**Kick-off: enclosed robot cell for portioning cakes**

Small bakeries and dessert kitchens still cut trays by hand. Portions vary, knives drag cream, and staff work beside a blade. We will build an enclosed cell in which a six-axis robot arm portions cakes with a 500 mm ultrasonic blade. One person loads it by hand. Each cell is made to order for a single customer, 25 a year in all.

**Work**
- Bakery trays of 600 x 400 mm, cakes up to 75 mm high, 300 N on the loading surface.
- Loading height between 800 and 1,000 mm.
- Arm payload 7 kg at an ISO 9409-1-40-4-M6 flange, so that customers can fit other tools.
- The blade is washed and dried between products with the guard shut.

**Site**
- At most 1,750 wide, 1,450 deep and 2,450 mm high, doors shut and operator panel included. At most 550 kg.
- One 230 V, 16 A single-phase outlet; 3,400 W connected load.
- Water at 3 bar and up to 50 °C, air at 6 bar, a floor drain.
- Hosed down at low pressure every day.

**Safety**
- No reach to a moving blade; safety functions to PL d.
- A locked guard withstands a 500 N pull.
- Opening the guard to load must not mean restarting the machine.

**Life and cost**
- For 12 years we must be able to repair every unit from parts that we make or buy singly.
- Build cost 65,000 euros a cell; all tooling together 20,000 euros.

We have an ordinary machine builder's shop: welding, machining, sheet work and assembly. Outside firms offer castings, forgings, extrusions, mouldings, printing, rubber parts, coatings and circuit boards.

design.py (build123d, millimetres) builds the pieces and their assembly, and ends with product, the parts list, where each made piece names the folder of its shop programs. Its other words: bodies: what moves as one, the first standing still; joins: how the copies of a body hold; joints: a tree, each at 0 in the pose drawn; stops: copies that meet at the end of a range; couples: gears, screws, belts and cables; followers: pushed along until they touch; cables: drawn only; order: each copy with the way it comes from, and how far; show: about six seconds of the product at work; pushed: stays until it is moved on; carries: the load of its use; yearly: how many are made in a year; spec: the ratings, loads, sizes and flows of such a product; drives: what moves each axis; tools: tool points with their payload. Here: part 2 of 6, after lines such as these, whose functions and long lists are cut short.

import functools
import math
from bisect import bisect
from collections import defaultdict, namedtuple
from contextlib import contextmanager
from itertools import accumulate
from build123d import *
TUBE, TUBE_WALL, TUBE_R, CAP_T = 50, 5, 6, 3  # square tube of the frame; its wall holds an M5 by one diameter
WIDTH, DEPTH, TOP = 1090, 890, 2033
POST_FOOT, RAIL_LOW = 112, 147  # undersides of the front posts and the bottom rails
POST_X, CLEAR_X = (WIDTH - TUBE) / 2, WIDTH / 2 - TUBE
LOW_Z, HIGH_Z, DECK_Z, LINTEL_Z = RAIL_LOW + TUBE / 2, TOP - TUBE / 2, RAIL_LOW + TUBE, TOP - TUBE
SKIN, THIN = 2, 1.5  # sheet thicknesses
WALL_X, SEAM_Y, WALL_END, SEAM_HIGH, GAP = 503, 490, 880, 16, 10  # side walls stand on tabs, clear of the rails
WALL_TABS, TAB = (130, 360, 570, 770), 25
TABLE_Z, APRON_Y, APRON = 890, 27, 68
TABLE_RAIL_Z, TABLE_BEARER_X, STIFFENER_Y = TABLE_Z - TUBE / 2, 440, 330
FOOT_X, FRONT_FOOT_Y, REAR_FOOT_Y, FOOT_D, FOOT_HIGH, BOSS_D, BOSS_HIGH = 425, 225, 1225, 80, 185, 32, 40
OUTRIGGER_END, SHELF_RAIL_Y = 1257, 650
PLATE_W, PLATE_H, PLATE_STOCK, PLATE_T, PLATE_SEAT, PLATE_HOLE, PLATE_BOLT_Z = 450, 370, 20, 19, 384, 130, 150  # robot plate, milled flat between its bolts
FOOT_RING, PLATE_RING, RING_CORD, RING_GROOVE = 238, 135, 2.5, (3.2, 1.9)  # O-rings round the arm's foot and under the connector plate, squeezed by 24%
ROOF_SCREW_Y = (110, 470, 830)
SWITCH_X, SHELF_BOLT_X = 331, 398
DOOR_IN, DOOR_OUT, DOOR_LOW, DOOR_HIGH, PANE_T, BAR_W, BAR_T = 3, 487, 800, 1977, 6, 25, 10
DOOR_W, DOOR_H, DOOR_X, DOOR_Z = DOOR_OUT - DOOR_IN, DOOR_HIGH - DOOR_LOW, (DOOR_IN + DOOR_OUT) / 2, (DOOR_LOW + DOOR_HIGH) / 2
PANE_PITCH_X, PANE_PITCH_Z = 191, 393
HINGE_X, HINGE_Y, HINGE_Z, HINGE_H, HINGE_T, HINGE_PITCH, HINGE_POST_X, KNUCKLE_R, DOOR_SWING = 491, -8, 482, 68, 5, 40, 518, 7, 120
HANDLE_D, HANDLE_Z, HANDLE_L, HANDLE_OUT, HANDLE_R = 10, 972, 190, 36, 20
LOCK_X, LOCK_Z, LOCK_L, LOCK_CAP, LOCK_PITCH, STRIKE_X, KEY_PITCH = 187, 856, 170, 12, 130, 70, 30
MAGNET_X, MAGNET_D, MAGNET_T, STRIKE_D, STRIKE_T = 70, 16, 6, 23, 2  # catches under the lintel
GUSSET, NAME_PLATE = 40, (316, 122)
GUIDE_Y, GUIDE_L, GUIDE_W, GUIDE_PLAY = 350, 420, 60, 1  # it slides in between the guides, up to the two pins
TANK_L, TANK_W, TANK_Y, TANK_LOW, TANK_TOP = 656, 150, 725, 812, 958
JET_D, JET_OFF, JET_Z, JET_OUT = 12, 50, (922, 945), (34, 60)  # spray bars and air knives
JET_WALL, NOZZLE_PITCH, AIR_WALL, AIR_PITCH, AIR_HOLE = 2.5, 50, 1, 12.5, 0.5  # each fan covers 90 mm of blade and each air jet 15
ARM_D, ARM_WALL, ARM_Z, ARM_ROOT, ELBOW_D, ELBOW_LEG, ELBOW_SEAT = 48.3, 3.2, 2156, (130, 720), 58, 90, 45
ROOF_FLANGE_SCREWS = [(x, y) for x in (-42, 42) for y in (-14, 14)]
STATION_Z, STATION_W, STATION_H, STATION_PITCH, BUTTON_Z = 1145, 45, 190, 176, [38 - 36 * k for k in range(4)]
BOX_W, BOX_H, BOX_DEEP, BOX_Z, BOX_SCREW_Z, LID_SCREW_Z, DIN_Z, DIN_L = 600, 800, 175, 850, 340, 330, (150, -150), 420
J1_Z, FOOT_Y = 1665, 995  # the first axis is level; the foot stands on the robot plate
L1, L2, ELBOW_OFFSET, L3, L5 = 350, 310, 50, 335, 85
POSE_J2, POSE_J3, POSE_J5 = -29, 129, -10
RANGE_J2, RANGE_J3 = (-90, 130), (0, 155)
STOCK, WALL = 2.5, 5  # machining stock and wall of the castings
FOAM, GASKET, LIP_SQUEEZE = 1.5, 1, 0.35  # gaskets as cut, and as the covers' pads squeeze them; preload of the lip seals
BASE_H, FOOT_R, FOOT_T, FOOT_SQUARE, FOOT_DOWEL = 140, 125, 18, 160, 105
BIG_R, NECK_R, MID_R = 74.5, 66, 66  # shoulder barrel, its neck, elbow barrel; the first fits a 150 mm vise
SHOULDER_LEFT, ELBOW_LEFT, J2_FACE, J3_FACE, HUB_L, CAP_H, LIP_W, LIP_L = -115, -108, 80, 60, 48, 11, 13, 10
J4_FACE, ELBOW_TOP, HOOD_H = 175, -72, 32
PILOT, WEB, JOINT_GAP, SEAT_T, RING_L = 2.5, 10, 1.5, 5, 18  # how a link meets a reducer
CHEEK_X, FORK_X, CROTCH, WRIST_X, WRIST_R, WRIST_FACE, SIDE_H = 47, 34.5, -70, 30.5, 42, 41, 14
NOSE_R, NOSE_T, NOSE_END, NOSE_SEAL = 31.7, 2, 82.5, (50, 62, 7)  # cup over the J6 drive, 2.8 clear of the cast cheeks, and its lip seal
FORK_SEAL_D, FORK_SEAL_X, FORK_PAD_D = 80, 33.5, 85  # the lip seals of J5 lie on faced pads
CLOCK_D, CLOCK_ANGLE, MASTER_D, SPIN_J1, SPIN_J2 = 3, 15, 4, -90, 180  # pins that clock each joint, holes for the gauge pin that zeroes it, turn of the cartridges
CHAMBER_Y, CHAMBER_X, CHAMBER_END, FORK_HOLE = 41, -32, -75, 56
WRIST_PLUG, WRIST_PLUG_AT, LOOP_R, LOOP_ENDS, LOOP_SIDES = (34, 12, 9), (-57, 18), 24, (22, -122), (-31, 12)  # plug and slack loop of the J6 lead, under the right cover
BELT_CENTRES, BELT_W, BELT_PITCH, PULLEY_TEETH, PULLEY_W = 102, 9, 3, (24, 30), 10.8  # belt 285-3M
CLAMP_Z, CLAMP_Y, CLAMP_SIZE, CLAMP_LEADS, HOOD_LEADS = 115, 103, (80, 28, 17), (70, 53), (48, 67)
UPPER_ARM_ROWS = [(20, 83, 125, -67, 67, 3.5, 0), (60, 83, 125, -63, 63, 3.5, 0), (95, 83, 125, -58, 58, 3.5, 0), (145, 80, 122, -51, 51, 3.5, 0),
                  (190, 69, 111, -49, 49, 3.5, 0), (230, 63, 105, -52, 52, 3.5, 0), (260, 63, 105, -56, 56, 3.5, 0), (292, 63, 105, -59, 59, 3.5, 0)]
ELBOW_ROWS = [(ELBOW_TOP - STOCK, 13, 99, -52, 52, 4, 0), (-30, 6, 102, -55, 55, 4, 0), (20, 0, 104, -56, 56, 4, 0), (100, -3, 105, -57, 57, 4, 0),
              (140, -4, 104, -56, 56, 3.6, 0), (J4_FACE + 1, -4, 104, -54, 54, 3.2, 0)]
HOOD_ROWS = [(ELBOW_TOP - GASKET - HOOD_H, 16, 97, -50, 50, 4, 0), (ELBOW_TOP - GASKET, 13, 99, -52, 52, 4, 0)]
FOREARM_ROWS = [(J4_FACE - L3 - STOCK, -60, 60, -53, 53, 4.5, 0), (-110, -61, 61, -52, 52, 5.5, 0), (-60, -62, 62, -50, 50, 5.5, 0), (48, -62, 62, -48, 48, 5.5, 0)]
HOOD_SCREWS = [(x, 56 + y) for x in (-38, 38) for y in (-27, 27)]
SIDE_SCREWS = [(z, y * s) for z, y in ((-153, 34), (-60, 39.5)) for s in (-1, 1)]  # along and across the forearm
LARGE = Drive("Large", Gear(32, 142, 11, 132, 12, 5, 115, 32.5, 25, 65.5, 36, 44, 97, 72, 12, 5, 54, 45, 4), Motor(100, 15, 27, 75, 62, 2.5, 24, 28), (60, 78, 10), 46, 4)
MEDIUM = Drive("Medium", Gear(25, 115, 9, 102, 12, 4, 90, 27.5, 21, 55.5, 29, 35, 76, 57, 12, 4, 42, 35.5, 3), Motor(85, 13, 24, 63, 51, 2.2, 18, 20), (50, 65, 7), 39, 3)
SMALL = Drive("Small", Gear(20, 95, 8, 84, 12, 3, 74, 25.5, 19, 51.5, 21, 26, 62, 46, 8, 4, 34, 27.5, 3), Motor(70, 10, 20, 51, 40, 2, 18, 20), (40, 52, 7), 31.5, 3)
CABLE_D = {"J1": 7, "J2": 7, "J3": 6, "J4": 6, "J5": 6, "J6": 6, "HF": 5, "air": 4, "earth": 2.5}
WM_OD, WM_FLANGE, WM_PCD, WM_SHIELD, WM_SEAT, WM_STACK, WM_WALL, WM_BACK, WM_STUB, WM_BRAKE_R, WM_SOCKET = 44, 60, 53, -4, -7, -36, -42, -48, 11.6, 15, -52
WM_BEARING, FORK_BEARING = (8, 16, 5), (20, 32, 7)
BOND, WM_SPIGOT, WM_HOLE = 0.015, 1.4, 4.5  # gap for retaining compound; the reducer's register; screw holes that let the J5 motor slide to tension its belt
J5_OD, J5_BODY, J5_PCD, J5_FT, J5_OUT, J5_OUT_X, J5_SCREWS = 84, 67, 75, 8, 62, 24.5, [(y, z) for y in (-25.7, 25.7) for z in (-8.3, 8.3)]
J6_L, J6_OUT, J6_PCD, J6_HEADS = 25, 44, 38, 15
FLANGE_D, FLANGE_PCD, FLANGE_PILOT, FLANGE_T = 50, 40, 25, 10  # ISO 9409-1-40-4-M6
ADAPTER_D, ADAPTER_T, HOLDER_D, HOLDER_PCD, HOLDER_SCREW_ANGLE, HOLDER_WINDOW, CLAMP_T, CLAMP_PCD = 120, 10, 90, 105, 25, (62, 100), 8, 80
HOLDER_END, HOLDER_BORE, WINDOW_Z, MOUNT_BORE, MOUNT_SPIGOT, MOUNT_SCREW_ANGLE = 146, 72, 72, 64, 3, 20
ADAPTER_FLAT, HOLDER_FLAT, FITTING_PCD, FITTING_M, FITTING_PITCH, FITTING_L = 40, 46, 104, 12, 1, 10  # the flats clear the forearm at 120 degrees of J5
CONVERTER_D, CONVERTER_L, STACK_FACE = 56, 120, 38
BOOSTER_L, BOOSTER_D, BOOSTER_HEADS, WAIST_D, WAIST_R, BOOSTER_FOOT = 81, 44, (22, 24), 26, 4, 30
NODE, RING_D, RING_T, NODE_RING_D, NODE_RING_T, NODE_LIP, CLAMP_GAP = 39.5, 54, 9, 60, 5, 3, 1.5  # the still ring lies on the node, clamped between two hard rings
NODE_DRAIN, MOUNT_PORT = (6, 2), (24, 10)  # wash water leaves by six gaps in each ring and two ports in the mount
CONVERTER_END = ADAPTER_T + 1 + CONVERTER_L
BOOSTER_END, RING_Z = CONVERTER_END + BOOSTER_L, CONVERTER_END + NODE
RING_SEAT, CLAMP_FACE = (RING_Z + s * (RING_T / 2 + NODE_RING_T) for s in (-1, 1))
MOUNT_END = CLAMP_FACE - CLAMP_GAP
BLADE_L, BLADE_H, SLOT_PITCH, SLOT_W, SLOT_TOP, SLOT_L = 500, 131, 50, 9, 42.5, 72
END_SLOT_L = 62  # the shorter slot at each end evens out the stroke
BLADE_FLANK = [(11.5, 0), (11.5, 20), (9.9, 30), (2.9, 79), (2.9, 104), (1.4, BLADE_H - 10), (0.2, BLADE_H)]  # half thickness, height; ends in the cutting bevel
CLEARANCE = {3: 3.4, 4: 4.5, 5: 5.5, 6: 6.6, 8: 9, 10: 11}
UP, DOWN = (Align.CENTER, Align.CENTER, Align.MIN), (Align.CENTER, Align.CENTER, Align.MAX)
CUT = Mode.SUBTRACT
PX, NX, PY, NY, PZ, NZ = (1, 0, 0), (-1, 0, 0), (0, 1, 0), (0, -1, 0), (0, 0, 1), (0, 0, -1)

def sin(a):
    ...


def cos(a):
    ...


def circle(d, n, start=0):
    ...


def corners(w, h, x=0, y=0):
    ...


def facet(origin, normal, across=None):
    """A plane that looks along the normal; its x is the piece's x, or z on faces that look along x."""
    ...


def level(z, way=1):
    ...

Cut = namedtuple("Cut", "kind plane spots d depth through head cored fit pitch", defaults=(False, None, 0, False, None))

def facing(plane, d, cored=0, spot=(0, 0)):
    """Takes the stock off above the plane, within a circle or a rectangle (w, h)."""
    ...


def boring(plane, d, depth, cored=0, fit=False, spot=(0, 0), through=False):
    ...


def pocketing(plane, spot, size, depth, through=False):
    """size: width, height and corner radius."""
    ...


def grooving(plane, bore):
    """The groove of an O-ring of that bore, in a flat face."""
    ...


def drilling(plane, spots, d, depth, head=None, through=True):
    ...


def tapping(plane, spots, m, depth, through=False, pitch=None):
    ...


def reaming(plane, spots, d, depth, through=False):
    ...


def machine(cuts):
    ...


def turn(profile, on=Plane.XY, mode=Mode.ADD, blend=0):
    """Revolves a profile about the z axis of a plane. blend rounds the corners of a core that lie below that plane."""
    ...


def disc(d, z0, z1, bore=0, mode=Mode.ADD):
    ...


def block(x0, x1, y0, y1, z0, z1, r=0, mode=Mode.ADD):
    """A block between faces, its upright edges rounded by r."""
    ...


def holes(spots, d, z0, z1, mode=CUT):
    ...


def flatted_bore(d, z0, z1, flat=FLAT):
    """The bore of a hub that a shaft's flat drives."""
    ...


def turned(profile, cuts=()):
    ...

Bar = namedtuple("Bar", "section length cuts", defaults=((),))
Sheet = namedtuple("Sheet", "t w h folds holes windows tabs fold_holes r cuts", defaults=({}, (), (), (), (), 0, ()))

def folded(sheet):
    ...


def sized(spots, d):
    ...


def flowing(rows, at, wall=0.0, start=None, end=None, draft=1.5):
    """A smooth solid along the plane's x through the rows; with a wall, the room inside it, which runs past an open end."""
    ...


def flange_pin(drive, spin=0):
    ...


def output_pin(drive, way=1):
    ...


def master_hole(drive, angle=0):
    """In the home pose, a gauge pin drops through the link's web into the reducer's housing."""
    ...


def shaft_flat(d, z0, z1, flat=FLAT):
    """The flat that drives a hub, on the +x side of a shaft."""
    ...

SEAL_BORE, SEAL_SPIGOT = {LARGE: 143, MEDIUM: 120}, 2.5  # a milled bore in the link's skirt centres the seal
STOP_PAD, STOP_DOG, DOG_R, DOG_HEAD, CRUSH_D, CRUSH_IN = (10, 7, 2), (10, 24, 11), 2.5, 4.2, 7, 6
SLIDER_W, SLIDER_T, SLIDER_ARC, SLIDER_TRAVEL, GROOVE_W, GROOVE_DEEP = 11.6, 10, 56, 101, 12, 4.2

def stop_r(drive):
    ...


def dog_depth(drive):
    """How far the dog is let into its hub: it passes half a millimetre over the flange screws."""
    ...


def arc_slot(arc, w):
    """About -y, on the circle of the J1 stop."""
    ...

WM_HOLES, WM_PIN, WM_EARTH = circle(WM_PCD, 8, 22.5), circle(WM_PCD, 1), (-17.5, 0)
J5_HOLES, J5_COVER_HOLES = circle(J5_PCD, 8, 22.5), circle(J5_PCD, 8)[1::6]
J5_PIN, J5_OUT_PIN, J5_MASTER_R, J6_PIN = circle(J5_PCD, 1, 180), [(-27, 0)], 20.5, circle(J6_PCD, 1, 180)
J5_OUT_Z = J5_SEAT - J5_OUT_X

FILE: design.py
def make_pitch_reducer_input():
    start = -J5_FT - WM_STUB
    return turned([(0, start), (4, start, 0.5), (4, -J5_FT - 0.8), (8, -J5_FT - 0.8), (8, 10), (0, 10)], [shaft_flat(8, start - 1, -J5_FT - 0.8, 0.8)])


def make_roll_reducer_housing():
    with BuildPart() as case:
        turn([(10.4, WM_SPIGOT + 0.3), (15.02, WM_SPIGOT + 0.3), (15.02, 0), (WM_FLANGE / 2, 0, 0.3), (WM_FLANGE / 2, J6_L - 2, 0.5), (J6_OUT / 2 + 0.4, J6_L - 2), (J6_OUT / 2 + 0.4, 13.7), (10.4, 13.7)])
        holes(WM_HOLES, 3.4, 0, J6_L)
        holes(WM_HOLES, 5.8, J6_HEADS, J6_L)
        holes(WM_PIN, CLOCK_D, 0, 8)
    return case.part


def make_roll_reducer_output():
    with BuildPart() as ring:
        turn([(0, 14), (J6_OUT / 2, 14), (J6_OUT / 2, J6_L, 0.3), (10.01, J6_L, 0.3), (10.01, J6_L - 3), (0, J6_L - 3)])
        holes(circle(J6_PCD, 8, 22.5), 3, J6_L - 6, J6_L)
        holes(J6_PIN, CLOCK_D, J6_L - 5, J6_L)
    return ring.part


def make_roll_reducer_input():
    with BuildPart() as plug:
        disc(20, 1, 13.6)
        flatted_bore(8, 1, 13.6, 0.8)
    return plug.part


def pulley_r(teeth):
    return teeth * BELT_PITCH / (2 * math.pi) - 0.38  # HTD 3M


def make_pulley(teeth):
    with BuildPart() as pulley:
        disc(2 * pulley_r(teeth), 0, PULLEY_W)
        with PolarLocations(pulley_r(teeth) - 0.35, teeth):
            Cylinder(0.9, PULLEY_W, align=UP, mode=CUT)
        for z in (0, PULLEY_W - 0.7):
            disc(2 * pulley_r(teeth) + 3, z, z + 0.7)
        flatted_bore(8, 0, PULLEY_W, 0.8)
    return pulley.part


def stadium(r0, r1, centres, mode=Mode.ADD):
    """Two circles on the x axis, at 0 and at centres, and the tangents between them."""
    a = math.degrees(math.acos((r0 - r1) / centres))
    ends = [(x + r * cos(a), s * r * sin(a)) for x, r, s in ((0, r0, -1), (centres, r1, -1), (centres, r1, 1), (0, r0, 1))]
    with BuildLine() as rim:
        Line(ends[0], ends[1])
        ThreePointArc(ends[1], (centres + r1, 0), ends[2])
        Line(ends[2], ends[3])
        ThreePointArc(ends[3], (-r0, 0), ends[0])
    make_face(rim.edges(), mode=mode)


def make_timing_belt():
    small, large = map(pulley_r, PULLEY_TEETH)
    with BuildPart() as belt:
        with BuildSketch():
            stadium(small + 1.2, large + 1.2, BELT_CENTRES)
            stadium(small, large, BELT_CENTRES, CUT)
        extrude(amount=BELT_W)
    return belt.part


TRUNNION = [(6.5, J5_OUT_Z + 0.7, 0.5), (10 - BOND, J5_OUT_Z + 0.7, 0.5), (10 - BOND, 8.5), (11.7, 8.5), (11.7, 6), (J5_BODY / 2 - 0.01, 6, 0.5), (J5_BODY / 2 - 0.01, 0), (J5_OD / 2, 0, 0.3),
            (J5_OD / 2, -J5_FT, 0.3), (24, -J5_FT, 1), (24, 2), (6.5, 2, 0.5)]
TRUNNION_CUTS = [drilling(level(-J5_FT, -1), J5_HOLES, 3.4, J5_FT, (6, 3.3)), tapping(level(-J5_FT, -1), J5_COVER_HOLES, 3, J5_FT, True),
                 drilling(level(-J5_FT, -1), J5_PIN, CLOCK_D, J5_FT), drilling(level(2, -1), [(-J5_MASTER_R, 0)], MASTER_D, 4)]
TOOL_FLANGE = [(10, -FLANGE_T - 2, 0.5), (10, -FLANGE_T), (FLANGE_D / 2, -FLANGE_T, 0.3), (FLANGE_D / 2, 0, 0.5), (FLANGE_PILOT / 2, 0, 0.5), (FLANGE_PILOT / 2, -5), (5, -5), (5, -FLANGE_T - 2)]
TOOL_FLANGE_CUTS = [drilling(level(0), circle(J6_PCD, 8, 22.5), 3.4, FLANGE_T, (6, 4.5)), tapping(level(0), circle(FLANGE_PCD, 4, 45), 6, FLANGE_T, True), reaming(level(0), [(FLANGE_PCD / 2, 0)], 6, 6),
                    drilling(level(0), J6_PIN, CLOCK_D, FLANGE_T)]
NOSE_FLOOR, NOSE_SEAT = WRIST_FACE + NOSE_T, NOSE_END - NOSE_SEAL[2]
WRIST_NOSE_CUP = [(WM_OD / 2 + 0.05, WRIST_FACE), (NOSE_R, WRIST_FACE, 0.3), (NOSE_R, NOSE_SEAT - 7), (NOSE_SEAL[1] / 2 + 2, NOSE_SEAT - 5), (NOSE_SEAL[1] / 2 + 2, NOSE_END, 0.5),
                  (NOSE_SEAL[1] / 2, NOSE_END, 0.5), (NOSE_SEAL[1] / 2, NOSE_SEAT), (WM_FLANGE / 2 + 0.2, NOSE_SEAT), (WM_FLANGE / 2 + 0.2, NOSE_FLOOR), (WM_OD / 2 + 0.05, NOSE_FLOOR)]
WRIST_NOSE_CUP_CUTS = [drilling(level(WRIST_FACE, -1), WM_HOLES, CLEARANCE[3], NOSE_T), drilling(level(WRIST_FACE, -1), WM_PIN, CLOCK_D, NOSE_T)]


def make_wrist_nose():
    return turned(WRIST_NOSE_CUP, WRIST_NOSE_CUP_CUTS)


def make_nose_seal():
    shaft, r, b = NOSE_SEAL[0] / 2, NOSE_SEAL[1] / 2 + 0.15, NOSE_SEAL[2]  # as sold
    return turned([(r - 1.5, 0), (r, 0, 0.5), (r, b), (shaft + 0.4, b), (shaft + 0.4, 4), (shaft - LIP_SQUEEZE, 2), (shaft + 0.6, 1), (shaft + 2, 1), (shaft + 2, b - 1.5), (r - 1.5, b - 1.5)])


def make_fork_seal():
    inner, r, lip = J5_BODY / 2 + 0.5, FORK_SEAL_D / 2 - 0.3, FORK_SEAL_X - WRIST_X + LIP_SQUEEZE  # as sold
    return turned([(inner, 0), (r, 0), (r, 1.2), (r - 2.7, 1.2), (r, lip), (r - 1, lip), (inner, 1.2)])


def wrist_plug_screws(x=0, y=0):
    return [(x, y + s * (WRIST_PLUG[1] / 2 + 3.5)) for s in (-1, 1)]


def make_wrist_connector():
    long, wide, high = WRIST_PLUG
    with BuildPart() as plug:
        block(-long / 2, long / 2, -wide / 2, wide / 2, 0, high, 2)
        block(-4, 4, -wide / 2 - 7, wide / 2 + 7, 0, 3, 3)
        block(-0.3, 0.3, -wide / 2, wide / 2, high - 1, high, mode=CUT)  # where plug and socket part
        holes(wrist_plug_screws(), CLEARANCE[3], 0, 3)
    return plug.part


def make_trunnion():
    return turned(TRUNNION, TRUNNION_CUTS)


def make_tool_flange():
    return turned(TOOL_FLANGE, TOOL_FLANGE_CUTS)


# ================================================================ links
# Each link lies along its z, with the pitch axes along x. A casting is its skin less its room; the cuts take off the stock.
def skirt(drive):
    """Depth from a link's end to the seat of the cartridge that it holds."""
    return drive.gear.outz - PILOT - JOINT_GAP + SEAT_T


def seat_cuts(end, drive, spin=0):
    g = drive.gear
    seat = end.offset(-skirt(drive))
    seal = [boring(end, SEAL_BORE[drive], SEAL_SPIGOT + 0.5, g.od)] if drive is MEDIUM else []
    return [boring(end, g.od + 1, skirt(drive), g.body), *seal, boring(seat, g.body + 4, RING_L + 3, g.body, True, through=True), tapping(seat, circle(g.pcd, g.n), g.m, {5: 11, 4: 8, 3: 6}[g.m]),
            drilling(seat, flange_pin(drive, spin), CLOCK_D, 7.5, through=False)]


def seat_room(drive):
    """The cored room of that seat, from the link's end inward."""
    g = drive.gear
    return [(0, 2 * STOCK), (g.od / 2 - 1.5, 2 * STOCK), (g.od / 2 - 1.5, STOCK - skirt(drive), 0), (g.body / 2, STOCK - skirt(drive), 0), (g.body / 2, -skirt(drive) - RING_L)]


def web_cuts(face, drive, home):
    """home: the angle at which the reducer's mastering hole lies in the home pose."""
    g = drive.gear
    floor = face.offset(-PILOT)
    return [boring(face, g.outd + 0.02, PILOT, fit=True), boring(floor, g.bore - 1, WEB, fit=True, through=True), drilling(floor, circle(g.opcd, g.on), CLEARANCE[g.om], WEB + STOCK + 0.5),
            drilling(floor, output_pin(drive, -1), CLOCK_D, WEB + STOCK + 0.5), drilling(face, master_hole(drive, home), MASTER_D, PILOT + WEB + STOCK + 0.5)]


def cap_screws(r):
    return circle(2 * r - LIP_W, 4, 45)


def cap_cuts(plane, r):
    return [facing(plane, 2 * r + 8, 2 * (r - LIP_W)), tapping(plane, cap_screws(r), 4, LIP_L - 3)]


def plain(profile):
    return [p[:2] for p in profile]


BASE_FRONT, FOOT_HOLES = level(BASE_H), corners(FOOT_SQUARE, FOOT_SQUARE)
BASE_WEB = BASE_H - PILOT - WEB
BASE_CUTS = [facing(level(0, -1), 2 * FOOT_R + 8, 2 * BIG_R - 8), facing(level(BASE_WEB, -1), LARGE.gear.opcd + 16), reaming(level(0, -1), [(FOOT_DOWEL, 0), (-FOOT_DOWEL, 0)], 8, 10), grooving(level(0, -1), FOOT_RING),
             facing(BASE_FRONT, 2 * BIG_R + 8), *web_cuts(BASE_FRONT, LARGE, -SPIN_J1), tapping(level(0, -1), FOOT_HOLES, 8, FOOT_T, True)]


@functools.cache
def base_casting():
    with BuildPart() as skin:
        turn([(0, -STOCK), (FOOT_R, -STOCK), (FOOT_R - 0.5, FOOT_T - 3), (BIG_R + 7, FOOT_T), (BIG_R + 1.4, 70), (BIG_R, BASE_H + STOCK), (0, BASE_H + STOCK)])
        fillet([e for e in skin.edges().filter_by(GeomType.CIRCLE) if abs(e.center().Z - FOOT_T) < 0.1], 10)
        fillet([e for e in skin.edges().filter_by(GeomType.CIRCLE) if abs(e.center().Z - FOOT_T + 3) < 0.1], 3)
    with BuildPart() as room:
        turn([(0, -2 * STOCK), (BIG_R + 1, -2 * STOCK), (BIG_R + 0.5, FOOT_T + 10), (BIG_R - 6.5, 70), (BIG_R - 10, BASE_WEB - STOCK), (0, BASE_WEB - STOCK)])
        fillet(room.edges().filter_by(GeomType.CIRCLE).group_by(Axis.Z)[-1], 8)
    return skin.part, room.part


def finished(casting, cuts):
    skin, room = casting
    with BuildPart() as link:
        add(skin)
        add(room, mode=CUT)
        machine(cuts)
    return link.part


def slider_groove():
    return arc_slot(SLIDER_ARC + 2 * SLIDER_TRAVEL, GROOVE_W)


def make_base():
    with BuildPart() as base:
        add(finished(base_casting(), BASE_CUTS))
        extrude(BASE_FRONT * slider_groove(), amount=GROOVE_DEEP, dir=NZ, mode=CUT)
    return base.part


NECK_END = facet((0, 0, BASE_H + JOINT_GAP - L1), NZ)
BARREL_END, BARREL_CAP = facet((J2_FACE - JOINT_GAP, 0, 0), PX), facet((SHOULDER_LEFT, 0, 0), NX)
SHOULDER_CUTS = [facing(NECK_END, 2 * BIG_R + 8, LARGE.gear.od - 4), *seat_cuts(NECK_END, LARGE, SPIN_J1), facing(BARREL_END, 2 * BIG_R + 8, LARGE.gear.od - 4), *seat_cuts(BARREL_END, LARGE, SPIN_J2), *cap_cuts(BARREL_CAP, BIG_R)]


def barrel_room(end, drive, left, r):
    """Room of a motor barrel, from the cartridge's seat to the lip under the cap."""
    ring, lip = -skirt(drive) - RING_L, left - end.origin.X
    turn([*plain(seat_room(drive)), (r - WALL, ring - 8), (r - WALL, lip + LIP_L + 8), (r - LIP_W, lip + LIP_L), (r - LIP_W, lip - 2 * STOCK), (0, lip - 2 * STOCK)], end, blend=3)


@functools.cache
def shoulder_casting():
    neck, ring = NECK_END.origin.Z, -skirt(LARGE) - RING_L
    with BuildPart() as skin:
        with BuildSketch(Plane.XZ):
            with BuildLine():
                Polyline((BIG_R, neck + 40), (BIG_R, neck - STOCK), (0, neck - STOCK), (0, 0), (NECK_R, 0), (NECK_R, neck + 105))
                Spline((NECK_R, neck + 105), (BIG_R, neck + 40), tangents=((0, -1), (0, -1)))
            make_face()
        revolve(axis=Axis.Z)
        turn([(0, STOCK), (BIG_R, STOCK), (BIG_R, SHOULDER_LEFT - STOCK - BARREL_END.origin.X), (0, SHOULDER_LEFT - STOCK - BARREL_END.origin.X)], BARREL_END)
        fillet([e for e in skin.edges().filter_by(GeomType.BSPLINE) if e.center().Z > -BIG_R - 1], 7)
    with BuildPart() as room:
        turn([*plain(seat_room(LARGE)), (BIG_R - WALL - 2, ring - 10), (NECK_R - WALL, -98), (NECK_R - WALL, neck + 20), (0, neck + 20)], NECK_END, blend=3)
        block(BARREL_END.origin.X + ring - 8, BIG_R, -BIG_R, BIG_R, -BIG_R - 3, 0, mode=CUT)  # the J2 seat bridges the neck
        barrel_room(BARREL_END, LARGE, SHOULDER_LEFT, BIG_R)
    return skin.part, room.part


def make_shoulder():
    return finished(shoulder_casting(), SHOULDER_CUTS)


ALONG_Z = Plane((0, 0, 0), x_dir=PZ, z_dir=PY)  # rows along z, parted on y = 0
HUBS = [(facet((J2_FACE, 0, 0), NX), LARGE, BIG_R), (facet((J3_FACE, 0, L2), NX), MEDIUM, MID_R)]
# Angles from the link's length: of the dog, which stands opposite its block in the middle of the range, and of the mastering hole
HUB_ANGLES = {LARGE: (sum(RANGE_J2) / 2, SPIN_J2 + POSE_J2), MEDIUM: (180 - sum(RANGE_J3) / 2, -POSE_J3)}


def dog_seat(face, drive):
    return Plane(face.location * Rot(0, 0, HUB_ANGLES[drive][0]) * Pos(stop_r(drive), 0, 0))


UPPER_ARM_CUTS = [cut for face, drive, r in HUBS for cut in (
    facing(face, 2 * r + 6), *web_cuts(face, drive, HUB_ANGLES[drive][1]),
    pocketing(dog_seat(face, drive), (0, 0), (STOP_DOG[0] + 0.1, STOP_DOG[1] + 0.1, DOG_R), dog_depth(drive)), tapping(dog_seat(face, drive).offset(-dog_depth(drive)), [(0, 0)], 4, 11, True),
    *cap_cuts(facet(face.origin + Vector(HUB_L, 0, 0), PX), r), facing(facet(face.origin + Vector(PILOT + WEB, 0, 0), PX), drive.gear.opcd + 14))]
ARM_EARTH = facet((J2_FACE + PILOT + WEB, 0, -26.5), PX, PY)  # the one link that holds no motor has an earth screw of its own
UPPER_ARM_CUTS.append(tapping(ARM_EARTH, [(0, 0)], 3, 6.5))


@functools.cache
def upper_arm_casting():
    with BuildPart() as skin:
        add(flowing(UPPER_ARM_ROWS, ALONG_Z))
        for face, drive, r in HUBS:
            turn([(0, STOCK), (r, STOCK), (r, -HUB_L - STOCK), (0, -HUB_L - STOCK)], face)
    with BuildPart() as room:
        add(flowing(UPPER_ARM_ROWS, ALONG_Z, WALL))
        for face, drive, r in HUBS:
            floor = -PILOT - WEB - STOCK
            turn([(0, 0), (r - 2, 0), (r - 2, floor), (0, floor)], face, CUT)  # the web stays whole
            turn([(0, floor), (r - WALL, floor, 4), (r - WALL, LIP_L + 5 - HUB_L), (r - LIP_W, LIP_L - HUB_L), (r - LIP_W, -HUB_L - 2 * STOCK), (0, -HUB_L - 2 * STOCK)], face, blend=3)
    return skin.part, room.part


def make_upper_arm():
    return finished(upper_arm_casting(), UPPER_ARM_CUTS)


ACROSS_X = Plane((0, 0, 0), x_dir=PZ, z_dir=NX)  # rows along z, parted on x = 0
ELBOW_END, ELBOW_CAP = facet((J3_FACE - JOINT_GAP, 0, 0), PX), facet((ELBOW_LEFT, 0, 0), NX)
ELBOW_NOSE, ELBOW_LID, ELBOW_FRONT = facet((0, ELBOW_OFFSET, J4_FACE - JOINT_GAP), PZ), facet((0, 0, ELBOW_TOP), NZ, NX), facet((0, CLAMP_Y + 3, CLAMP_Z), PY)
CLAMP_SCREWS, HOOD_OPENING = [(8, 0), (28, 0)], (-33, 33, 27, 85)
ELBOW_CUTS = [facing(ELBOW_END, 2 * MID_R + 8, MEDIUM.gear.od - 4), *seat_cuts(ELBOW_END, MEDIUM), *cap_cuts(ELBOW_CAP, MID_R),
              facing(ELBOW_NOSE, (116, 116)), *seat_cuts(ELBOW_NOSE, SMALL), facing(ELBOW_LID, (112, 94), spot=(0, 56)), tapping(ELBOW_LID, HOOD_SCREWS, 4, 7),
              facing(ELBOW_FRONT, (48, 30), spot=(18, 0)), tapping(ELBOW_FRONT, CLAMP_SCREWS, 4, 8, True)]


@functools.cache
def elbow_casting():
    right, ring, nose_ring = ELBOW_END.origin.X, -skirt(MEDIUM) - RING_L, -skirt(SMALL) - RING_L
    with BuildPart() as skin:
        add(flowing(ELBOW_ROWS, ACROSS_X))
        turn([(0, STOCK), (MID_R, STOCK), (MID_R + 2.2, -right), (MID_R, ELBOW_LEFT - STOCK - right), (0, ELBOW_LEFT - STOCK - right)], ELBOW_END)
        with BuildSketch(Plane.XY.offset(CLAMP_Z - 11)):  # pad of the lead clamp
            Polygon((0, CLAMP_Y - 2), (0, CLAMP_Y + 5.5), (36, CLAMP_Y + 4.5), (36, CLAMP_Y - 5), align=None)
        extrude(amount=22, dir=PZ)
    with BuildPart() as room:
        add(flowing(ELBOW_ROWS, ACROSS_X, WALL))
        block(-70, 70, -20, 120, ELBOW_TOP - 10, ELBOW_TOP + LIP_L + 1, mode=CUT)
        block(-70, 70, -20, 120, ELBOW_NOSE.origin.Z + nose_ring, J4_FACE + 10, mode=CUT)
        turn([(0, 0), (MID_R - 2, 0), (MID_R - 2, ring), (0, ring)], ELBOW_END, CUT)
        block(*HOOD_OPENING, ELBOW_TOP - 2 * STOCK, ELBOW_TOP + LIP_L + 3, 20)
        turn([*plain(seat_room(SMALL))[:-1], (SMALL.gear.body / 2, nose_ring - 2), (0, nose_ring - 2)], ELBOW_NOSE, blend=3)
        barrel_room(ELBOW_END, MEDIUM, ELBOW_LEFT, MID_R)
    return skin.part, room.part


def make_elbow():
    return finished(elbow_casting(), ELBOW_CUTS)


ROOT = J4_FACE - L3
FOREARM_ROOT, LEFT_CHEEK, RIGHT_CHEEK = level(ROOT, -1), facet((-CHEEK_X, 0, 0), NX), facet((CHEEK_X, 0, 0), PX)
MOTOR_SCREWS = [(x, y) for x, y in WM_HOLES if abs(y) > abs(x)]
FOREARM_CUTS = [facing(FOREARM_ROOT, (108, 112)), *web_cuts(FOREARM_ROOT, SMALL, 0),
                *[cut for cheek in (LEFT_CHEEK, RIGHT_CHEEK) for cut in (
                    facing(cheek, (220, 112), spot=(-57, 0)), boring(cheek, J5_OD + 0.4, J5_FT, J5_BODY - 5), boring(cheek.offset(-J5_FT), J5_BODY + 0.02, 8, J5_BODY - 5, True, through=True),
                    tapping(cheek.offset(-J5_FT), J5_HOLES, 3, 9, True), drilling(cheek.offset(-J5_FT), J5_PIN, CLOCK_D, 8), tapping(cheek, SIDE_SCREWS, 3, 7))],
                tapping(RIGHT_CHEEK, wrist_plug_screws(*WRIST_PLUG_AT), 3, 7),
                boring(LEFT_CHEEK, WM_FLANGE + 1.6, -WM_SEAT, WM_OD - 4, spot=(-BELT_CENTRES, 0)), boring(LEFT_CHEEK.offset(WM_SEAT), WM_OD + 1.6, 9, WM_OD - 4, spot=(-BELT_CENTRES, 0), through=True),
                tapping(LEFT_CHEEK.offset(WM_SEAT), [(x - BELT_CENTRES, y) for x, y in MOTOR_SCREWS], 3, 9, True),
                pocketing(RIGHT_CHEEK, (ROOT + PILOT + WEB + 12, 0), (24, 2 * CHAMBER_Y - 10, 10.5), CHEEK_X + 29)]  # seat of the J4 screws
FORK_SEAL_SEATS = [boring(cheek.offset(FORK_SEAL_X - CHEEK_X), FORK_PAD_D + 4, STOCK + 0.5) for cheek in (LEFT_CHEEK, RIGHT_CHEEK)]  # inside the fork

@functools.cache
def forearm_casting():
    def drafted(x, lean, z0, z1, mode):
        with BuildSketch(Plane.XY.offset(z0)) as plan:
            Polygon((x, 0), (x + lean, 60), (-x - lean, 60), (-x, 0), (-x - lean, -60), (x + lean, -60), align=None)
        extrude(plan.sketch, amount=z1 - z0, dir=PZ, mode=mode)
    with BuildPart() as skin:
        add(flowing(FOREARM_ROWS, ALONG_Z, end=(48, "y")))
        drafted(CHEEK_X + STOCK, -1.2, ROOT - 10, 60, Mode.INTERSECT)
        with BuildSketch(Plane.XZ) as gap:  # the fork, with draft from the parting
            with Locations((0, CROTCH + 70)):
                RectangleRounded(2 * FORK_X, 140, 3)
        extrude(gap.sketch, amount=60, both=True, taper=-1.1, mode=CUT)
        with Locations(*[facet((s * FORK_SEAL_X, 0, 0), (s, 0, 0)) for s in (-1, 1)]):  # pads of the fork seals
            Cylinder(FORK_PAD_D / 2, 2 * STOCK)
    with BuildPart() as room:
        with BuildSketch(facet((CHAMBER_X, 0, 0), PX)), Locations(((ROOT + PILOT + WEB + STOCK + CHAMBER_END) / 2, 0)):
            RectangleRounded(CHAMBER_END - ROOT - PILOT - WEB - STOCK, 2 * CHAMBER_Y, 10)
        extrude(amount=CHEEK_X + 2 * STOCK - CHAMBER_X)
        with Locations(facet((0, 0, -BELT_CENTRES), NX)):
            Cylinder(WM_OD / 2 - 2, CHEEK_X + 2 * STOCK, align=UP)
        with Locations(facet((0, 0, 0), PX)):
            Cylinder(J5_BODY / 2 - 2.5, 2 * CHEEK_X + 4 * STOCK)
        disc(FORK_HOLE, CHAMBER_END - 2, 0)  # way in for the key to the J4 screws
    return skin.part, room.part


def make_forearm():
    return finished(forearm_casting(), FOREARM_CUTS + FORK_SEAL_SEATS)


WRIST_LEFT, WRIST_RIGHT, WRIST_NOSE = facet((-WRIST_X, 0, 0), NX), facet((WRIST_X, 0, 0), PX), level(WRIST_FACE)
WRIST_CUTS = [boring(WRIST_RIGHT, FORK_BEARING[1] + 2 * BOND, FORK_BEARING[2], fit=True), boring(WRIST_RIGHT.offset(-FORK_BEARING[2]), 26, 8),
              drilling(WRIST_RIGHT, [(z, y) for y, z in J5_SCREWS], 4.5, WRIST_X + J5_OUT_X + 1, (7.6, 6)), boring(WRIST_LEFT, J5_OUT + 0.02, WRIST_X - J5_OUT_X, fit=True),
              boring(WRIST_NOSE, WM_OD + 0.02, WRIST_FACE + 23, fit=True), tapping(WRIST_NOSE, WM_HOLES, 3, 7), drilling(WRIST_NOSE, WM_PIN, CLOCK_D, 5.5, through=False),
              drilling(WRIST_LEFT.offset(J5_OUT_X - WRIST_X), J5_OUT_PIN, CLOCK_D, 6.5, through=False), drilling(WRIST_RIGHT, circle(2 * J5_MASTER_R, 1, 180 - POSE_J5), MASTER_D, 5, through=False)]


def wrist_outline():
    """The wrist seen along J5, with its length along x."""
    a = math.degrees(math.atan2(WRIST_X, WRIST_FACE) + math.acos(WRIST_R / math.hypot(WRIST_X, WRIST_FACE)))
    x, y = WRIST_R * cos(a), WRIST_R * sin(a)
    with BuildSketch() as outline:
        with BuildLine():
            Polyline((x, -y), (WRIST_FACE, -WRIST_X), (WRIST_FACE, WRIST_X), (x, y))
            ThreePointArc((x, y), (-WRIST_R, 0), (x, -y))
        make_face()
    return outline.sketch


def make_wrist():
    with BuildPart() as wrist:
        extrude(WRIST_RIGHT * wrist_outline(), amount=2 * WRIST_X, dir=NX)
        machine(WRIST_CUTS)
    return wrist.part


# ================================================================ covers and gaskets
COVER_WALL, PAD_D = 2.5, {3: 5.6, 4: 7}  # each cover screw clamps a pad that passes through the gasket
LEAD_D, BUSH_D, BUSH_X, BUSH_L = (CABLE_D["HF"], CABLE_D["air"]), 13, 44, 11  # converter lead and air tube, and their split bushes in the hood; a 12 mm plug passes the hole


def round_cap(r):
    with BuildPart() as cap:
        with BuildSketch(Plane.XZ):
            with BuildLine():
                Polyline((r, CAP_H - 3), (r, 0), (r - LIP_W, 0), (r - LIP_W, CAP_H - 4.5), (0, CAP_H - COVER_WALL), (0, CAP_H))
                TangentArc((0, CAP_H), (r, CAP_H - 3), tangent=(1, 0))
            make_face()
        revolve(axis=Axis.Z)
        fillet([e for e in cap.edges().filter_by(GeomType.CIRCLE) if abs(e.length - 2 * math.pi * r) < 0.1 and e.center().Z > 1], 5)
        holes(cap_screws(r), PAD_D[4], -GASKET, 0, Mode.ADD)
        holes(cap_screws(r), 4.5, -GASKET, CAP_H)
        holes(cap_screws(r), 8.2, 5, CAP_H)
    return cap.part


def make_shoulder_cap():
    return round_cap(BIG_R)


def make_elbow_cap():
    return round_cap(MID_R)


def round_gasket(r):
    return Sheet(FOAM, 2 * r - 1, 2 * r - 1, holes=[(0, 0, 2 * (r - LIP_W)), *sized(cap_screws(r), PAD_D[4] + 0.4)], r=r - 0.5)


SHOULDER_GASKET, ELBOW_GASKET = round_gasket(BIG_R), round_gasket(MID_R)
HOOD_GASKET = Sheet(FOAM, 103, 85, holes=sized([(x, y - 56) for x, y in HOOD_SCREWS], PAD_D[4] + 0.4), windows=[(0, 0, 66, 58, 20)], r=27)
HOOD_EXIT_Z = ELBOW_TOP - GASKET - 10


def make_shoulder_gasket():
    return folded(SHOULDER_GASKET)


def make_elbow_gasket():
    return folded(ELBOW_GASKET)


def make_hood_gasket():
    return folded(HOOD_GASKET)


def make_elbow_hood():
    seat, top = ELBOW_TOP - GASKET, HOOD_ROWS[0][0]
    with BuildPart() as hood:
        add(flowing(HOOD_ROWS, ACROSS_X, start=(18, "flat"), draft=1))
        with BuildPart(mode=CUT):
            add(flowing(HOOD_ROWS, ACROSS_X, 3, start=(18, "flat"), draft=1))
            holes(HOOD_SCREWS, 13, top, seat + 2)  # leaves the screw bosses standing
        holes(HOOD_SCREWS, PAD_D[4], seat, ELBOW_TOP, Mode.ADD)
        holes(HOOD_SCREWS, 4.5, top, ELBOW_TOP)
        holes(HOOD_SCREWS, 8.2, top, seat - 5)
        with Locations(*[facet((BUSH_X, y, HOOD_EXIT_Z), PX) for y in HOOD_LEADS]):
            Cylinder(BUSH_D / 2 + 2.5, BUSH_L, align=UP)
            Cylinder(BUSH_D / 2, 30, mode=CUT)
    return hood.part


def make_lead_bush(d):
    r = BUSH_D / 2 + 0.7  # as sold; a barb behind the boss, a flange before it
    return turned([(d / 2, -1.5), (r - 0.8, -1.5), (r + 0.4, 0), (r, 0), (r, BUSH_L), (r + 1.3, BUSH_L), (r + 1.3, BUSH_L + 1.5, 0.5), (d / 2, BUSH_L + 1.5)])


SIDE_HOLES = SIDE_SCREWS + J5_COVER_HOLES


def side_outline(inset):
    """The forearm's side, with its length along x."""
    r, half = 45.5 - inset, 47 - inset
    with BuildSketch() as outline:
        with BuildLine():
            Polyline((0, r), (-60, half), (ROOT + 0.5 + inset, half), (ROOT + 0.5 + inset, -half), (-60, -half), (0, -r))
            ThreePointArc((0, -r), (r, 0), (0, r))
        make_face()
        fillet(outline.vertices().group_by(Axis.X)[0], 13 - inset)
        fillet(outline.vertices().filter_by_position(Axis.X, -61, -59), 400 - inset)
    return outline.sketch


def make_forearm_cover():
    with BuildPart() as cover:
        extrude(side_outline(0), amount=SIDE_H, dir=PZ)
        fillet(cover.edges().group_by(Axis.Z)[-1], 9)
        with BuildPart(mode=CUT) as room:
            extrude(side_outline(COVER_WALL), amount=SIDE_H - COVER_WALL, dir=PZ)
            fillet(room.edges().group_by(Axis.Z)[-1], 9 - COVER_WALL)
            holes(SIDE_HOLES, 9.5, 0, SIDE_H)  # leaves the screw bosses standing
        holes(SIDE_HOLES, PAD_D[3], -GASKET, 0, Mode.ADD)
        holes(SIDE_HOLES, 3.4, -GASKET, SIDE_H)
        holes(SIDE_HOLES, 6.2, 4, SIDE_H)
    return cover.part


def forearm_gasket_face():
    with BuildSketch() as face:
        add(side_outline(0.3))
        with BuildSketch(mode=CUT):
            add(side_outline(4))
            with Locations(*SIDE_HOLES):
                Circle(4.75, mode=CUT)
        with Locations(*SIDE_HOLES):
            Circle(PAD_D[3] / 2 + 0.2, mode=CUT)
    return face.sketch


def make_forearm_gasket():
    with BuildPart() as gasket:
        extrude(forearm_gasket_face(), amount=FOAM, dir=PZ)
    return gasket.part


def make_fork_plug():
    r, wall = FORK_HOLE / 2, CHAMBER_END - CROTCH - 0.8  # as sold; the barb catches behind the cast wall
    return turned([(0, 1.6), (r + 2, 1.6, 0.5), (r + 2, 0.6), (r + 0.8, 0.6), (r + 0.8, wall), (r + 1.6, wall), (r - 0.5, wall - 2.5), (r - 3, wall - 2.5), (r - 3, -1), (0, -1)])


def make_lead_clamp():
    long, high, out = CLAMP_SIZE
    with BuildPart() as clamp:
        block(0, long, -high / 2, high / 2, 0, out, 2)
        holes(CLAMP_SCREWS, 4.5, 0, out)
        holes(CLAMP_SCREWS, 8, 5.5, out)
        with Locations(*[facet((x, 0, out / 2), PY) for x in CLAMP_LEADS]):  # holds the couplers of the two loose leads
            Cylinder(FITTING_M / 2 + 0.2, high, mode=CUT)
    return clamp.part


def make_lead_coupler():
    return turned([(2.5, -CLAMP_SIZE[1] - 5), (FITTING_M / 2, -CLAMP_SIZE[1] - 5, 0.5), (FITTING_M / 2, 0), (7.5, 0), (7.5, 6, 1), (2.5, 6)])


def make_coupler_nut():
    with BuildPart() as nut:
        with BuildSketch():
            RegularPolygon(7, 6, major_radius=False)
            Circle(FITTING_M / 2, mode=CUT)
        extrude(amount=3)
    return nut.part


# ================================================================ ultrasonic tool; z runs from the flange to the edge
FITTING_AT, HOLDER_SCREWS = circle(FITTING_PCD, 2), corners(HOLDER_PCD * cos(HOLDER_SCREW_ANGLE), HOLDER_PCD * sin(HOLDER_SCREW_ANGLE))
HOLDER_TOP, SEAT_BORE = ADAPTER_T - 2, BOOSTER_D + 2
ADAPTER = [(0, -4), (FLANGE_PILOT / 2 - 0.015, -4, 0.5), (FLANGE_PILOT / 2 - 0.015, 0), (ADAPTER_D / 2, 0, 0.5), (ADAPTER_D / 2, HOLDER_TOP, 0.5),
           (HOLDER_BORE / 2 - 0.02, HOLDER_TOP), (HOLDER_BORE / 2 - 0.02, ADAPTER_T, 0.5), (0, ADAPTER_T)]
ADAPTER_CUTS = [drilling(level(ADAPTER_T), circle(FLANGE_PCD, 4, 45), 6.6, ADAPTER_T, (11, 3.3)), reaming(level(ADAPTER_T), [(FLANGE_PCD / 2, 0)], 6.02, ADAPTER_T, True),
                tapping(level(HOLDER_TOP), HOLDER_SCREWS, 5, HOLDER_TOP, True), tapping(level(HOLDER_TOP), FITTING_AT, FITTING_M, HOLDER_TOP, True, FITTING_PITCH),
                *[pocketing(level(0, -1), (0, s * (ADAPTER_FLAT + 12)), (ADAPTER_D, 24, 8.5), HOLDER_TOP, True) for s in (-1, 1)]]  # J6 is zeroed with a level on a flat
MOUNT_SCREWS, RING_SCREWS, MOUNT_PIN = corners(CLAMP_PCD * cos(MOUNT_SCREW_ANGLE), CLAMP_PCD * sin(MOUNT_SCREW_ANGLE)), circle(CLAMP_PCD, 4, 45), circle(CLAMP_PCD, 1)
HOLDER = [(HOLDER_BORE / 2, HOLDER_TOP, 0.5), (ADAPTER_D / 2, HOLDER_TOP, 0.5), (ADAPTER_D / 2, HOLDER_TOP + 6, 0.5), (HOLDER_D / 2, HOLDER_TOP + 6), (HOLDER_D / 2, HOLDER_END, 0.5),
          (HOLDER_BORE / 2, HOLDER_END, 0.5), (HOLDER_BORE / 2, HOLDER_END - MOUNT_SPIGOT - 1), (MOUNT_BORE / 2, HOLDER_END - MOUNT_SPIGOT - 1), (MOUNT_BORE / 2, HOLDER_END - 10), (HOLDER_BORE / 2, HOLDER_END - 14)]
HOLDER_CUTS = [drilling(level(HOLDER_TOP, -1), HOLDER_SCREWS, 5.5, 6), tapping(level(HOLDER_END), MOUNT_SCREWS, 4, 14), drilling(level(HOLDER_END), MOUNT_PIN, CLOCK_D, 7, through=False),
               *[pocketing(level(HOLDER_TOP, -1), (s * (FITTING_PCD / 2 + 3), 0), (FITTING_M + 7, FITTING_M + 2, 6.5), 6, True) for s in (-1, 1)],  # the plugs pass these notches
               *[pocketing(level(HOLDER_TOP, -1), (0, s * (HOLDER_FLAT + 10)), (HOLDER_D + 10, 20, 8.5), 6, True) for s in (-1, 1)],
               *[pocketing(facet((0, way[1] * HOLDER_D / 2, WINDOW_Z), way), (0, 0), (*HOLDER_WINDOW, 9), 28, True) for way in (PY, NY)]]
MOUNT = [(MOUNT_BORE / 2, HOLDER_END - MOUNT_SPIGOT, 0.5), (HOLDER_BORE / 2 - 0.05, HOLDER_END - MOUNT_SPIGOT, 0.5), (HOLDER_BORE / 2 - 0.05, HOLDER_END), (HOLDER_D / 2, HOLDER_END, 0.5), (HOLDER_D / 2, MOUNT_END, 0.5),
         (NODE_RING_D / 2 + 0.025, MOUNT_END, 0.5), (NODE_RING_D / 2 + 0.025, RING_SEAT), (SEAT_BORE / 2, RING_SEAT), (SEAT_BORE / 2, RING_SEAT - 4), (MOUNT_BORE / 2, RING_SEAT - 10)]  # its inside
MOUNT_CUTS = [drilling(level(MOUNT_END), MOUNT_SCREWS, CLEARANCE[4], MOUNT_END - HOLDER_END), tapping(level(MOUNT_END), RING_SCREWS, 4, 11), drilling(level(HOLDER_END, -1), MOUNT_PIN, CLOCK_D, 7, through=False),
              *[pocketing(facet((0, way[1] * HOLDER_D / 2, RING_SEAT + 1 + MOUNT_PORT[1] / 2), way), (0, 0), (*MOUNT_PORT, 4.5), 19, True) for way in (PY, NY)]]
# The clamp ring stands clear of the mount, so its four screws, at 1.6 N m, squeeze the still ring with 8 kN. That holds 60 N m about the axis, where J6 gives 23,
# and a cut 200 mm off centre tilts the blade's ends by less than 0.1. With the screws slack, the stack turns to any angle.
CLAMP_END = CLAMP_FACE + CLAMP_T
CLAMP_RING = [(SEAT_BORE / 2, CLAMP_FACE), (HOLDER_D / 2, CLAMP_FACE, 0.5), (HOLDER_D / 2, CLAMP_END, 0.5), (RING_D / 2, CLAMP_END), (SEAT_BORE / 2, CLAMP_FACE + CLAMP_T / 2)]
CLAMP_RING_CUTS = [drilling(level(CLAMP_END), RING_SCREWS, CLEARANCE[4], CLAMP_T, (7.5, 2)), drilling(level(CLAMP_END), MOUNT_SCREWS, 7.5, CLAMP_T)]
NODE_RING = [(SEAT_BORE / 2, -NODE_RING_T, 0.3), (NODE_RING_D / 2, -NODE_RING_T, 0.5), (NODE_RING_D / 2, NODE_LIP, 0.3), (RING_D / 2 + 0.025, NODE_LIP, 0.5), (RING_D / 2 + 0.025, 0), (SEAT_BORE / 2, 0)]
NODE_RING_CUTS = [pocketing(level(NODE_LIP).rotated((0, 0, angle)), (0, 0), (NODE_RING_D + 8, NODE_DRAIN[0], 2.9), NODE_LIP + NODE_DRAIN[1]) for angle in (30, 90, 150)]
WAISTS = [(CONVERTER_END + BOOSTER_HEADS[0], RING_Z - RING_T / 2), (RING_Z + RING_T / 2, BOOSTER_END - BOOSTER_HEADS[1])]
STUD_DEPTH, PORT_Z, PORT_D, PORT_DEEP = 14, (60, 85), (13, 8), 6  # the converter's sunk sockets, for its screened lead and its cooling air
SPANNER_HOLES = [drilling(facet((0, s * BOOSTER_D / 2, z), (0, s, 0)), [(0, 0)], 6, 4, through=False) for z in (CONVERTER_END + 8, BOOSTER_END - 15) for s in (-1, 1)]
BLADE_SLOTS = [k * SLOT_PITCH for k in range(-4, 5)]
BLADE_CUTS = [*[Cut("pocket", facet((0, BLADE_FLANK[0][0], 0), PY), [(x, -SLOT_TOP - length / 2) for x in row], (SLOT_W, length, SLOT_W / 2 - 0.01), 2 * BLADE_FLANK[0][0], True)
                for row, length in ((BLADE_SLOTS[1:-1], SLOT_L), ((BLADE_SLOTS[0], BLADE_SLOTS[-1]), END_SLOT_L))],
              tapping(level(0, -1), [(0, 0)], 12, STUD_DEPTH)]


def booster_profile(more=0):
    """The booster before its waists are cut, with more on each end."""
    r, ring = BOOSTER_D / 2, (WAISTS[0][1], WAISTS[1][0])
    return [(0, CONVERTER_END - more), (r, CONVERTER_END - more, r - STACK_FACE / 2 + more), (r, ring[0]), (RING_D / 2, ring[0], 0.3), (RING_D / 2, ring[1], 0.3), (r, ring[1]),
            (r, BOOSTER_END + more, r - BOOSTER_FOOT / 2 + more), (0, BOOSTER_END + more)]


def stud_holes(more=0):
    return [tapping(level(CONVERTER_END - more, -1), [(0, 0)], 12, STUD_DEPTH + more), tapping(level(BOOSTER_END + more), [(0, 0)], 12, STUD_DEPTH + more)]


def make_tool_adapter():
    return turned(ADAPTER, ADAPTER_CUTS)


def make_tool_holder():
    return turned(HOLDER, HOLDER_CUTS)


def make_booster_mount():
    return turned(MOUNT, MOUNT_CUTS)


def make_clamp_ring():
    return turned(CLAMP_RING, CLAMP_RING_CUTS)


def make_node_ring():
    return turned(NODE_RING, NODE_RING_CUTS)


def make_booster():
    with BuildPart() as booster:
        turn(booster_profile())
        with BuildSketch(Plane.XZ) as waists:
            for z0, z1 in WAISTS:
                with Locations((WAIST_D / 2 + BOOSTER_D / 2, (z0 + z1) / 2)):
                    RectangleRounded(BOOSTER_D, z1 - z0, WAIST_R)
        revolve(waists.sketch, Axis.Z, mode=CUT)
        machine(stud_holes() + SPANNER_HOLES)
    return booster.part


def make_blade():
    with BuildPart() as blade:  # a stroke of 70 micrometres at the edge puts 112 MPa on the slots' ends
        with BuildSketch(Plane.YZ):
            Polygon(*BLADE_FLANK, *[(-y, z) for y, z in BLADE_FLANK[::-1]], align=None)
        extrude(amount=BLADE_L / 2, both=True)
        machine(BLADE_CUTS)
    return blade.part


def make_converter():
    r, top, nose = CONVERTER_D / 2, CONVERTER_END - CONVERTER_L, STACK_FACE / 2
    with BuildPart() as can:
        turn([(0, top), (r, top, 3), (r, top + 30), (r - 1, top + 30), (r - 1, top + 33), (r, top + 33), (r, CONVERTER_END - 12, 2), (nose, CONVERTER_END - 12), (nose, CONVERTER_END), (0, CONVERTER_END)])
        holes([(0, 0)], 12, CONVERTER_END - STUD_DEPTH, CONVERTER_END)
        for z, d in zip(PORT_Z, PORT_D):
            with Locations(facet((0, -r, z), NY)):
                Cylinder(d / 2, PORT_DEEP, align=DOWN, mode=CUT)
    return can.part


def make_lead_fitting():
    with BuildPart() as fitting:
        turn([(2.7, -FITTING_L), (FITTING_M / 2, -FITTING_L), (FITTING_M / 2, 0), (8, 0), (8, 12, 1), (6.5, 12), (6.5, 15), (9, 15), (9, 20, 1.5), (2.7, 20)])
    return fitting.part


# ================================================================ frame, doors and tank: sawn stock
SQUARE = {"type": "box", "w": TUBE, "h": TUBE, "wall": TUBE_WALL, "r": TUBE_R}
DOOR_BAR = {"type": "rect", "w": BAR_W, "h": BAR_T}
ARM_TUBE = {"type": "tube", "d": ARM_D, "wall": ARM_WALL}
# An upright's x and y are the cabinet's. A level tube has its y upward. Spots on a face are (across, along).
FRONT, BACK, TOP_FACE, UNDERSIDE = facet((0, -TUBE / 2, 0), NY), facet((0, TUBE / 2, 0), PY, NX), facet((0, TUBE / 2, 0), PY, NX), facet((0, -TUBE / 2, 0), NY)
FLANK = facet((TUBE / 2, 0, 0), PX, PY)
POST_L, POST_Z = TOP - POST_FOOT - 2 * CAP_T, (TOP + POST_FOOT) / 2
HINGE_SCREW_Z = [DOOR_Z + a * HINGE_Z + b * HINGE_PITCH / 2 for a in (-1, 1) for b in (-1, 1)]
STATION_SCREW_Z = [STATION_Z + s * STATION_PITCH / 2 for s in (-1, 1)]
SIDE_L, OUTRIGGER_L, BEARER_L = DEPTH - CAP_T - TUBE, OUTRIGGER_END - DEPTH + TUBE - CAP_T, TOP - CAP_T - DECK_Z - TUBE
SIDE_Y, OUTRIGGER_Y, BEARER_Y, BEARER_Z = TUBE + SIDE_L / 2, OUTRIGGER_END - OUTRIGGER_L / 2, FOOT_Y + PLATE_T + TUBE / 2, DECK_Z + TUBE + BEARER_L / 2
BOX_Y = BEARER_Y + TUBE / 2
SHELF_SCREW_X, LOCK_SCREW_X = (-380, 380), [LOCK_X + s * LOCK_PITCH / 2 for s in (-1, 1)]


def hinge_taps(side):
    return tapping(FRONT, [(side * (HINGE_POST_X - POST_X), z - POST_Z) for z in HINGE_SCREW_Z], 5, TUBE_WALL, True)


def sleeved(face, spots, m):
    """Bolt holes across a tube: the far wall lets in a sleeve that keeps the bolt from crushing it."""
    far = Plane(-face.origin, face.x_dir, -face.z_dir)
    return drilling(face, spots, CLEARANCE[m], TUBE_WALL), drilling(far, [(x, -y) for x, y in spots], m + 6.2, TUBE_WALL)


def cross_bar(*cuts):
    return Bar(SQUARE, 2 * CLEAR_X, cuts)


LEFT_POST = Bar(SQUARE, POST_L, [hinge_taps(-1)])
RIGHT_POST = Bar(SQUARE, POST_L, [hinge_taps(1), tapping(FLANK, [(0, z - POST_Z) for z in STATION_SCREW_Z], 5, TUBE_WALL, True)])
REAR_POST = Bar(SQUARE, LINTEL_Z - DECK_Z)
LINTEL = cross_bar(*sleeved(FLANK, [(0, s * SWITCH_X) for s in (-1, 1)], 6))
SILL = cross_bar(*sleeved(FLANK, [(0, s * SHELF_BOLT_X) for s in (-1, 1)], 8))
CROSS_RAIL = cross_bar()
# The table rail stands back behind the apron, so that the posts leave its ends half open: caps close them
TABLE_RAIL = Bar(SQUARE, 2 * (CLEAR_X - CAP_T), [tapping(FLANK, [(LOCK_Z - TABLE_RAIL_Z, -x) for x in LOCK_SCREW_X], 5, TUBE_WALL, True)])
FOOT_RAIL = cross_bar(drilling(UNDERSIDE, [(0, s * FOOT_X) for s in (-1, 1)], 18, TUBE_WALL))
SHELF_RAIL = cross_bar(tapping(TOP_FACE, [(0, x) for x in SHELF_SCREW_X], 5, TUBE_WALL, True))
ROOF_BEARER = cross_bar(tapping(TOP_FACE, [(y, -ARM_ROOT[0] - x) for x, y in ROOF_FLANGE_SCREWS], 5, TUBE_WALL, True))
TOP_SIDE_RAIL = Bar(SQUARE, SIDE_L, [tapping(TOP_FACE, [(0, y - SIDE_Y) for y in ROOF_SCREW_Y], 5, TUBE_WALL, True)])
BOTTOM_SIDE_RAIL = Bar(SQUARE, SIDE_L)
REAR_RAIL = Bar(SQUARE, 2 * (WALL_X - TUBE))
TABLE_BEARER = Bar(SQUARE, DEPTH - 2 * TUBE - APRON_Y - SKIN)
TABLE_STIFFENER = Bar(SQUARE, 2 * TABLE_BEARER_X - TUBE)
OUTRIGGER = Bar(SQUARE, OUTRIGGER_L, [drilling(UNDERSIDE, [(0, REAR_FOOT_Y - OUTRIGGER_Y)], 18, TUBE_WALL)])
OUTRIGGER_TIE = Bar(SQUARE, 2 * FOOT_X - TUBE)
ROBOT_BEARER = Bar(SQUARE, BEARER_L, [*sleeved(BACK, [(0, J1_Z + s * PLATE_BOLT_Z - BEARER_Z) for s in (-1, 1)], 10),
                                      tapping(BACK, [(0, BOX_Z + s * BOX_SCREW_Z - BEARER_Z) for s in (-1, 1)], 5, TUBE_WALL, True)])
BEARER_TIE = Bar(SQUARE, FOOT_Y + PLATE_T - DEPTH)

BAR_FACE = facet((0, -BAR_T / 2, 0), NY)
STILE_TAPS = tapping(BAR_FACE, [(0, k * PANE_PITCH_Z) for k in (-1, 0, 1)], 5, BAR_T, True)
RAIL_TAPS = tapping(BAR_FACE, [(0, k * PANE_PITCH_X) for k in (-1, 0, 1)], 5, BAR_T, True)
HANDLE_SCREW_Z, KEY_SCREWS = [HANDLE_Z + s * HANDLE_L / 2 for s in (-1, 1)], (-KEY_PITCH / 2, KEY_PITCH / 2)
HINGE_STILE = Bar(DOOR_BAR, DOOR_H, [STILE_TAPS, tapping(BAR_FACE, [(0, z - DOOR_Z) for z in HINGE_SCREW_Z], 5, BAR_T, True)])
MEETING_STILE = Bar(DOOR_BAR, DOOR_H, [STILE_TAPS])
HANDLE_STILE = Bar(DOOR_BAR, DOOR_H, [STILE_TAPS, drilling(BAR_FACE, [(0, z - DOOR_Z) for z in HANDLE_SCREW_Z], 5.5, BAR_T)])
DOOR_BOTTOM_RAIL = Bar(DOOR_BAR, DOOR_W - 2 * BAR_W, [RAIL_TAPS])
DOOR_TOP_RAIL = Bar(DOOR_BAR, DOOR_W - 2 * BAR_W, [RAIL_TAPS, tapping(BAR_FACE, [*[(0, SWITCH_X - DOOR_X + u) for u in KEY_SCREWS], (0, MAGNET_X - DOOR_X)], 4, BAR_T, True)])
DOOR_GUSSET = Bar({"type": "rect", "w": GUSSET, "h": BAR_T}, GUSSET)
PANEL_TAB = Bar({"type": "rect", "w": TAB, "h": GAP}, 16)
CARRIER_GUIDE = Bar({"type": "rect", "w": GUIDE_W, "h": 12}, GUIDE_L)
JET_L, JET_FACE = [TANK_L + SKIN + out for out in JET_OUT], facet((0, -JET_D / 2, 0), NY)


def along_blade(pitch, length):
    """Spots on a bar of that length, half a pitch off the blade's slots."""
    count = round(BLADE_L / pitch)
    return [(0, (k - (count - 1) / 2) * pitch + (length - TANK_L) / 2) for k in range(count)]


NOZZLE_SPOTS = along_blade(NOZZLE_PITCH, JET_L[0])
JET_BAR = Bar({"type": "tube", "d": JET_D, "wall": JET_WALL}, JET_L[0], [tapping(JET_FACE, NOZZLE_SPOTS, 5, JET_WALL + 1.1, True)])
AIR_BAR = Bar({"type": "tube", "d": JET_D, "wall": AIR_WALL}, JET_L[1], [drilling(JET_FACE, along_blade(AIR_PITCH, JET_L[1]), AIR_HOLE, AIR_WALL + 0.2)])
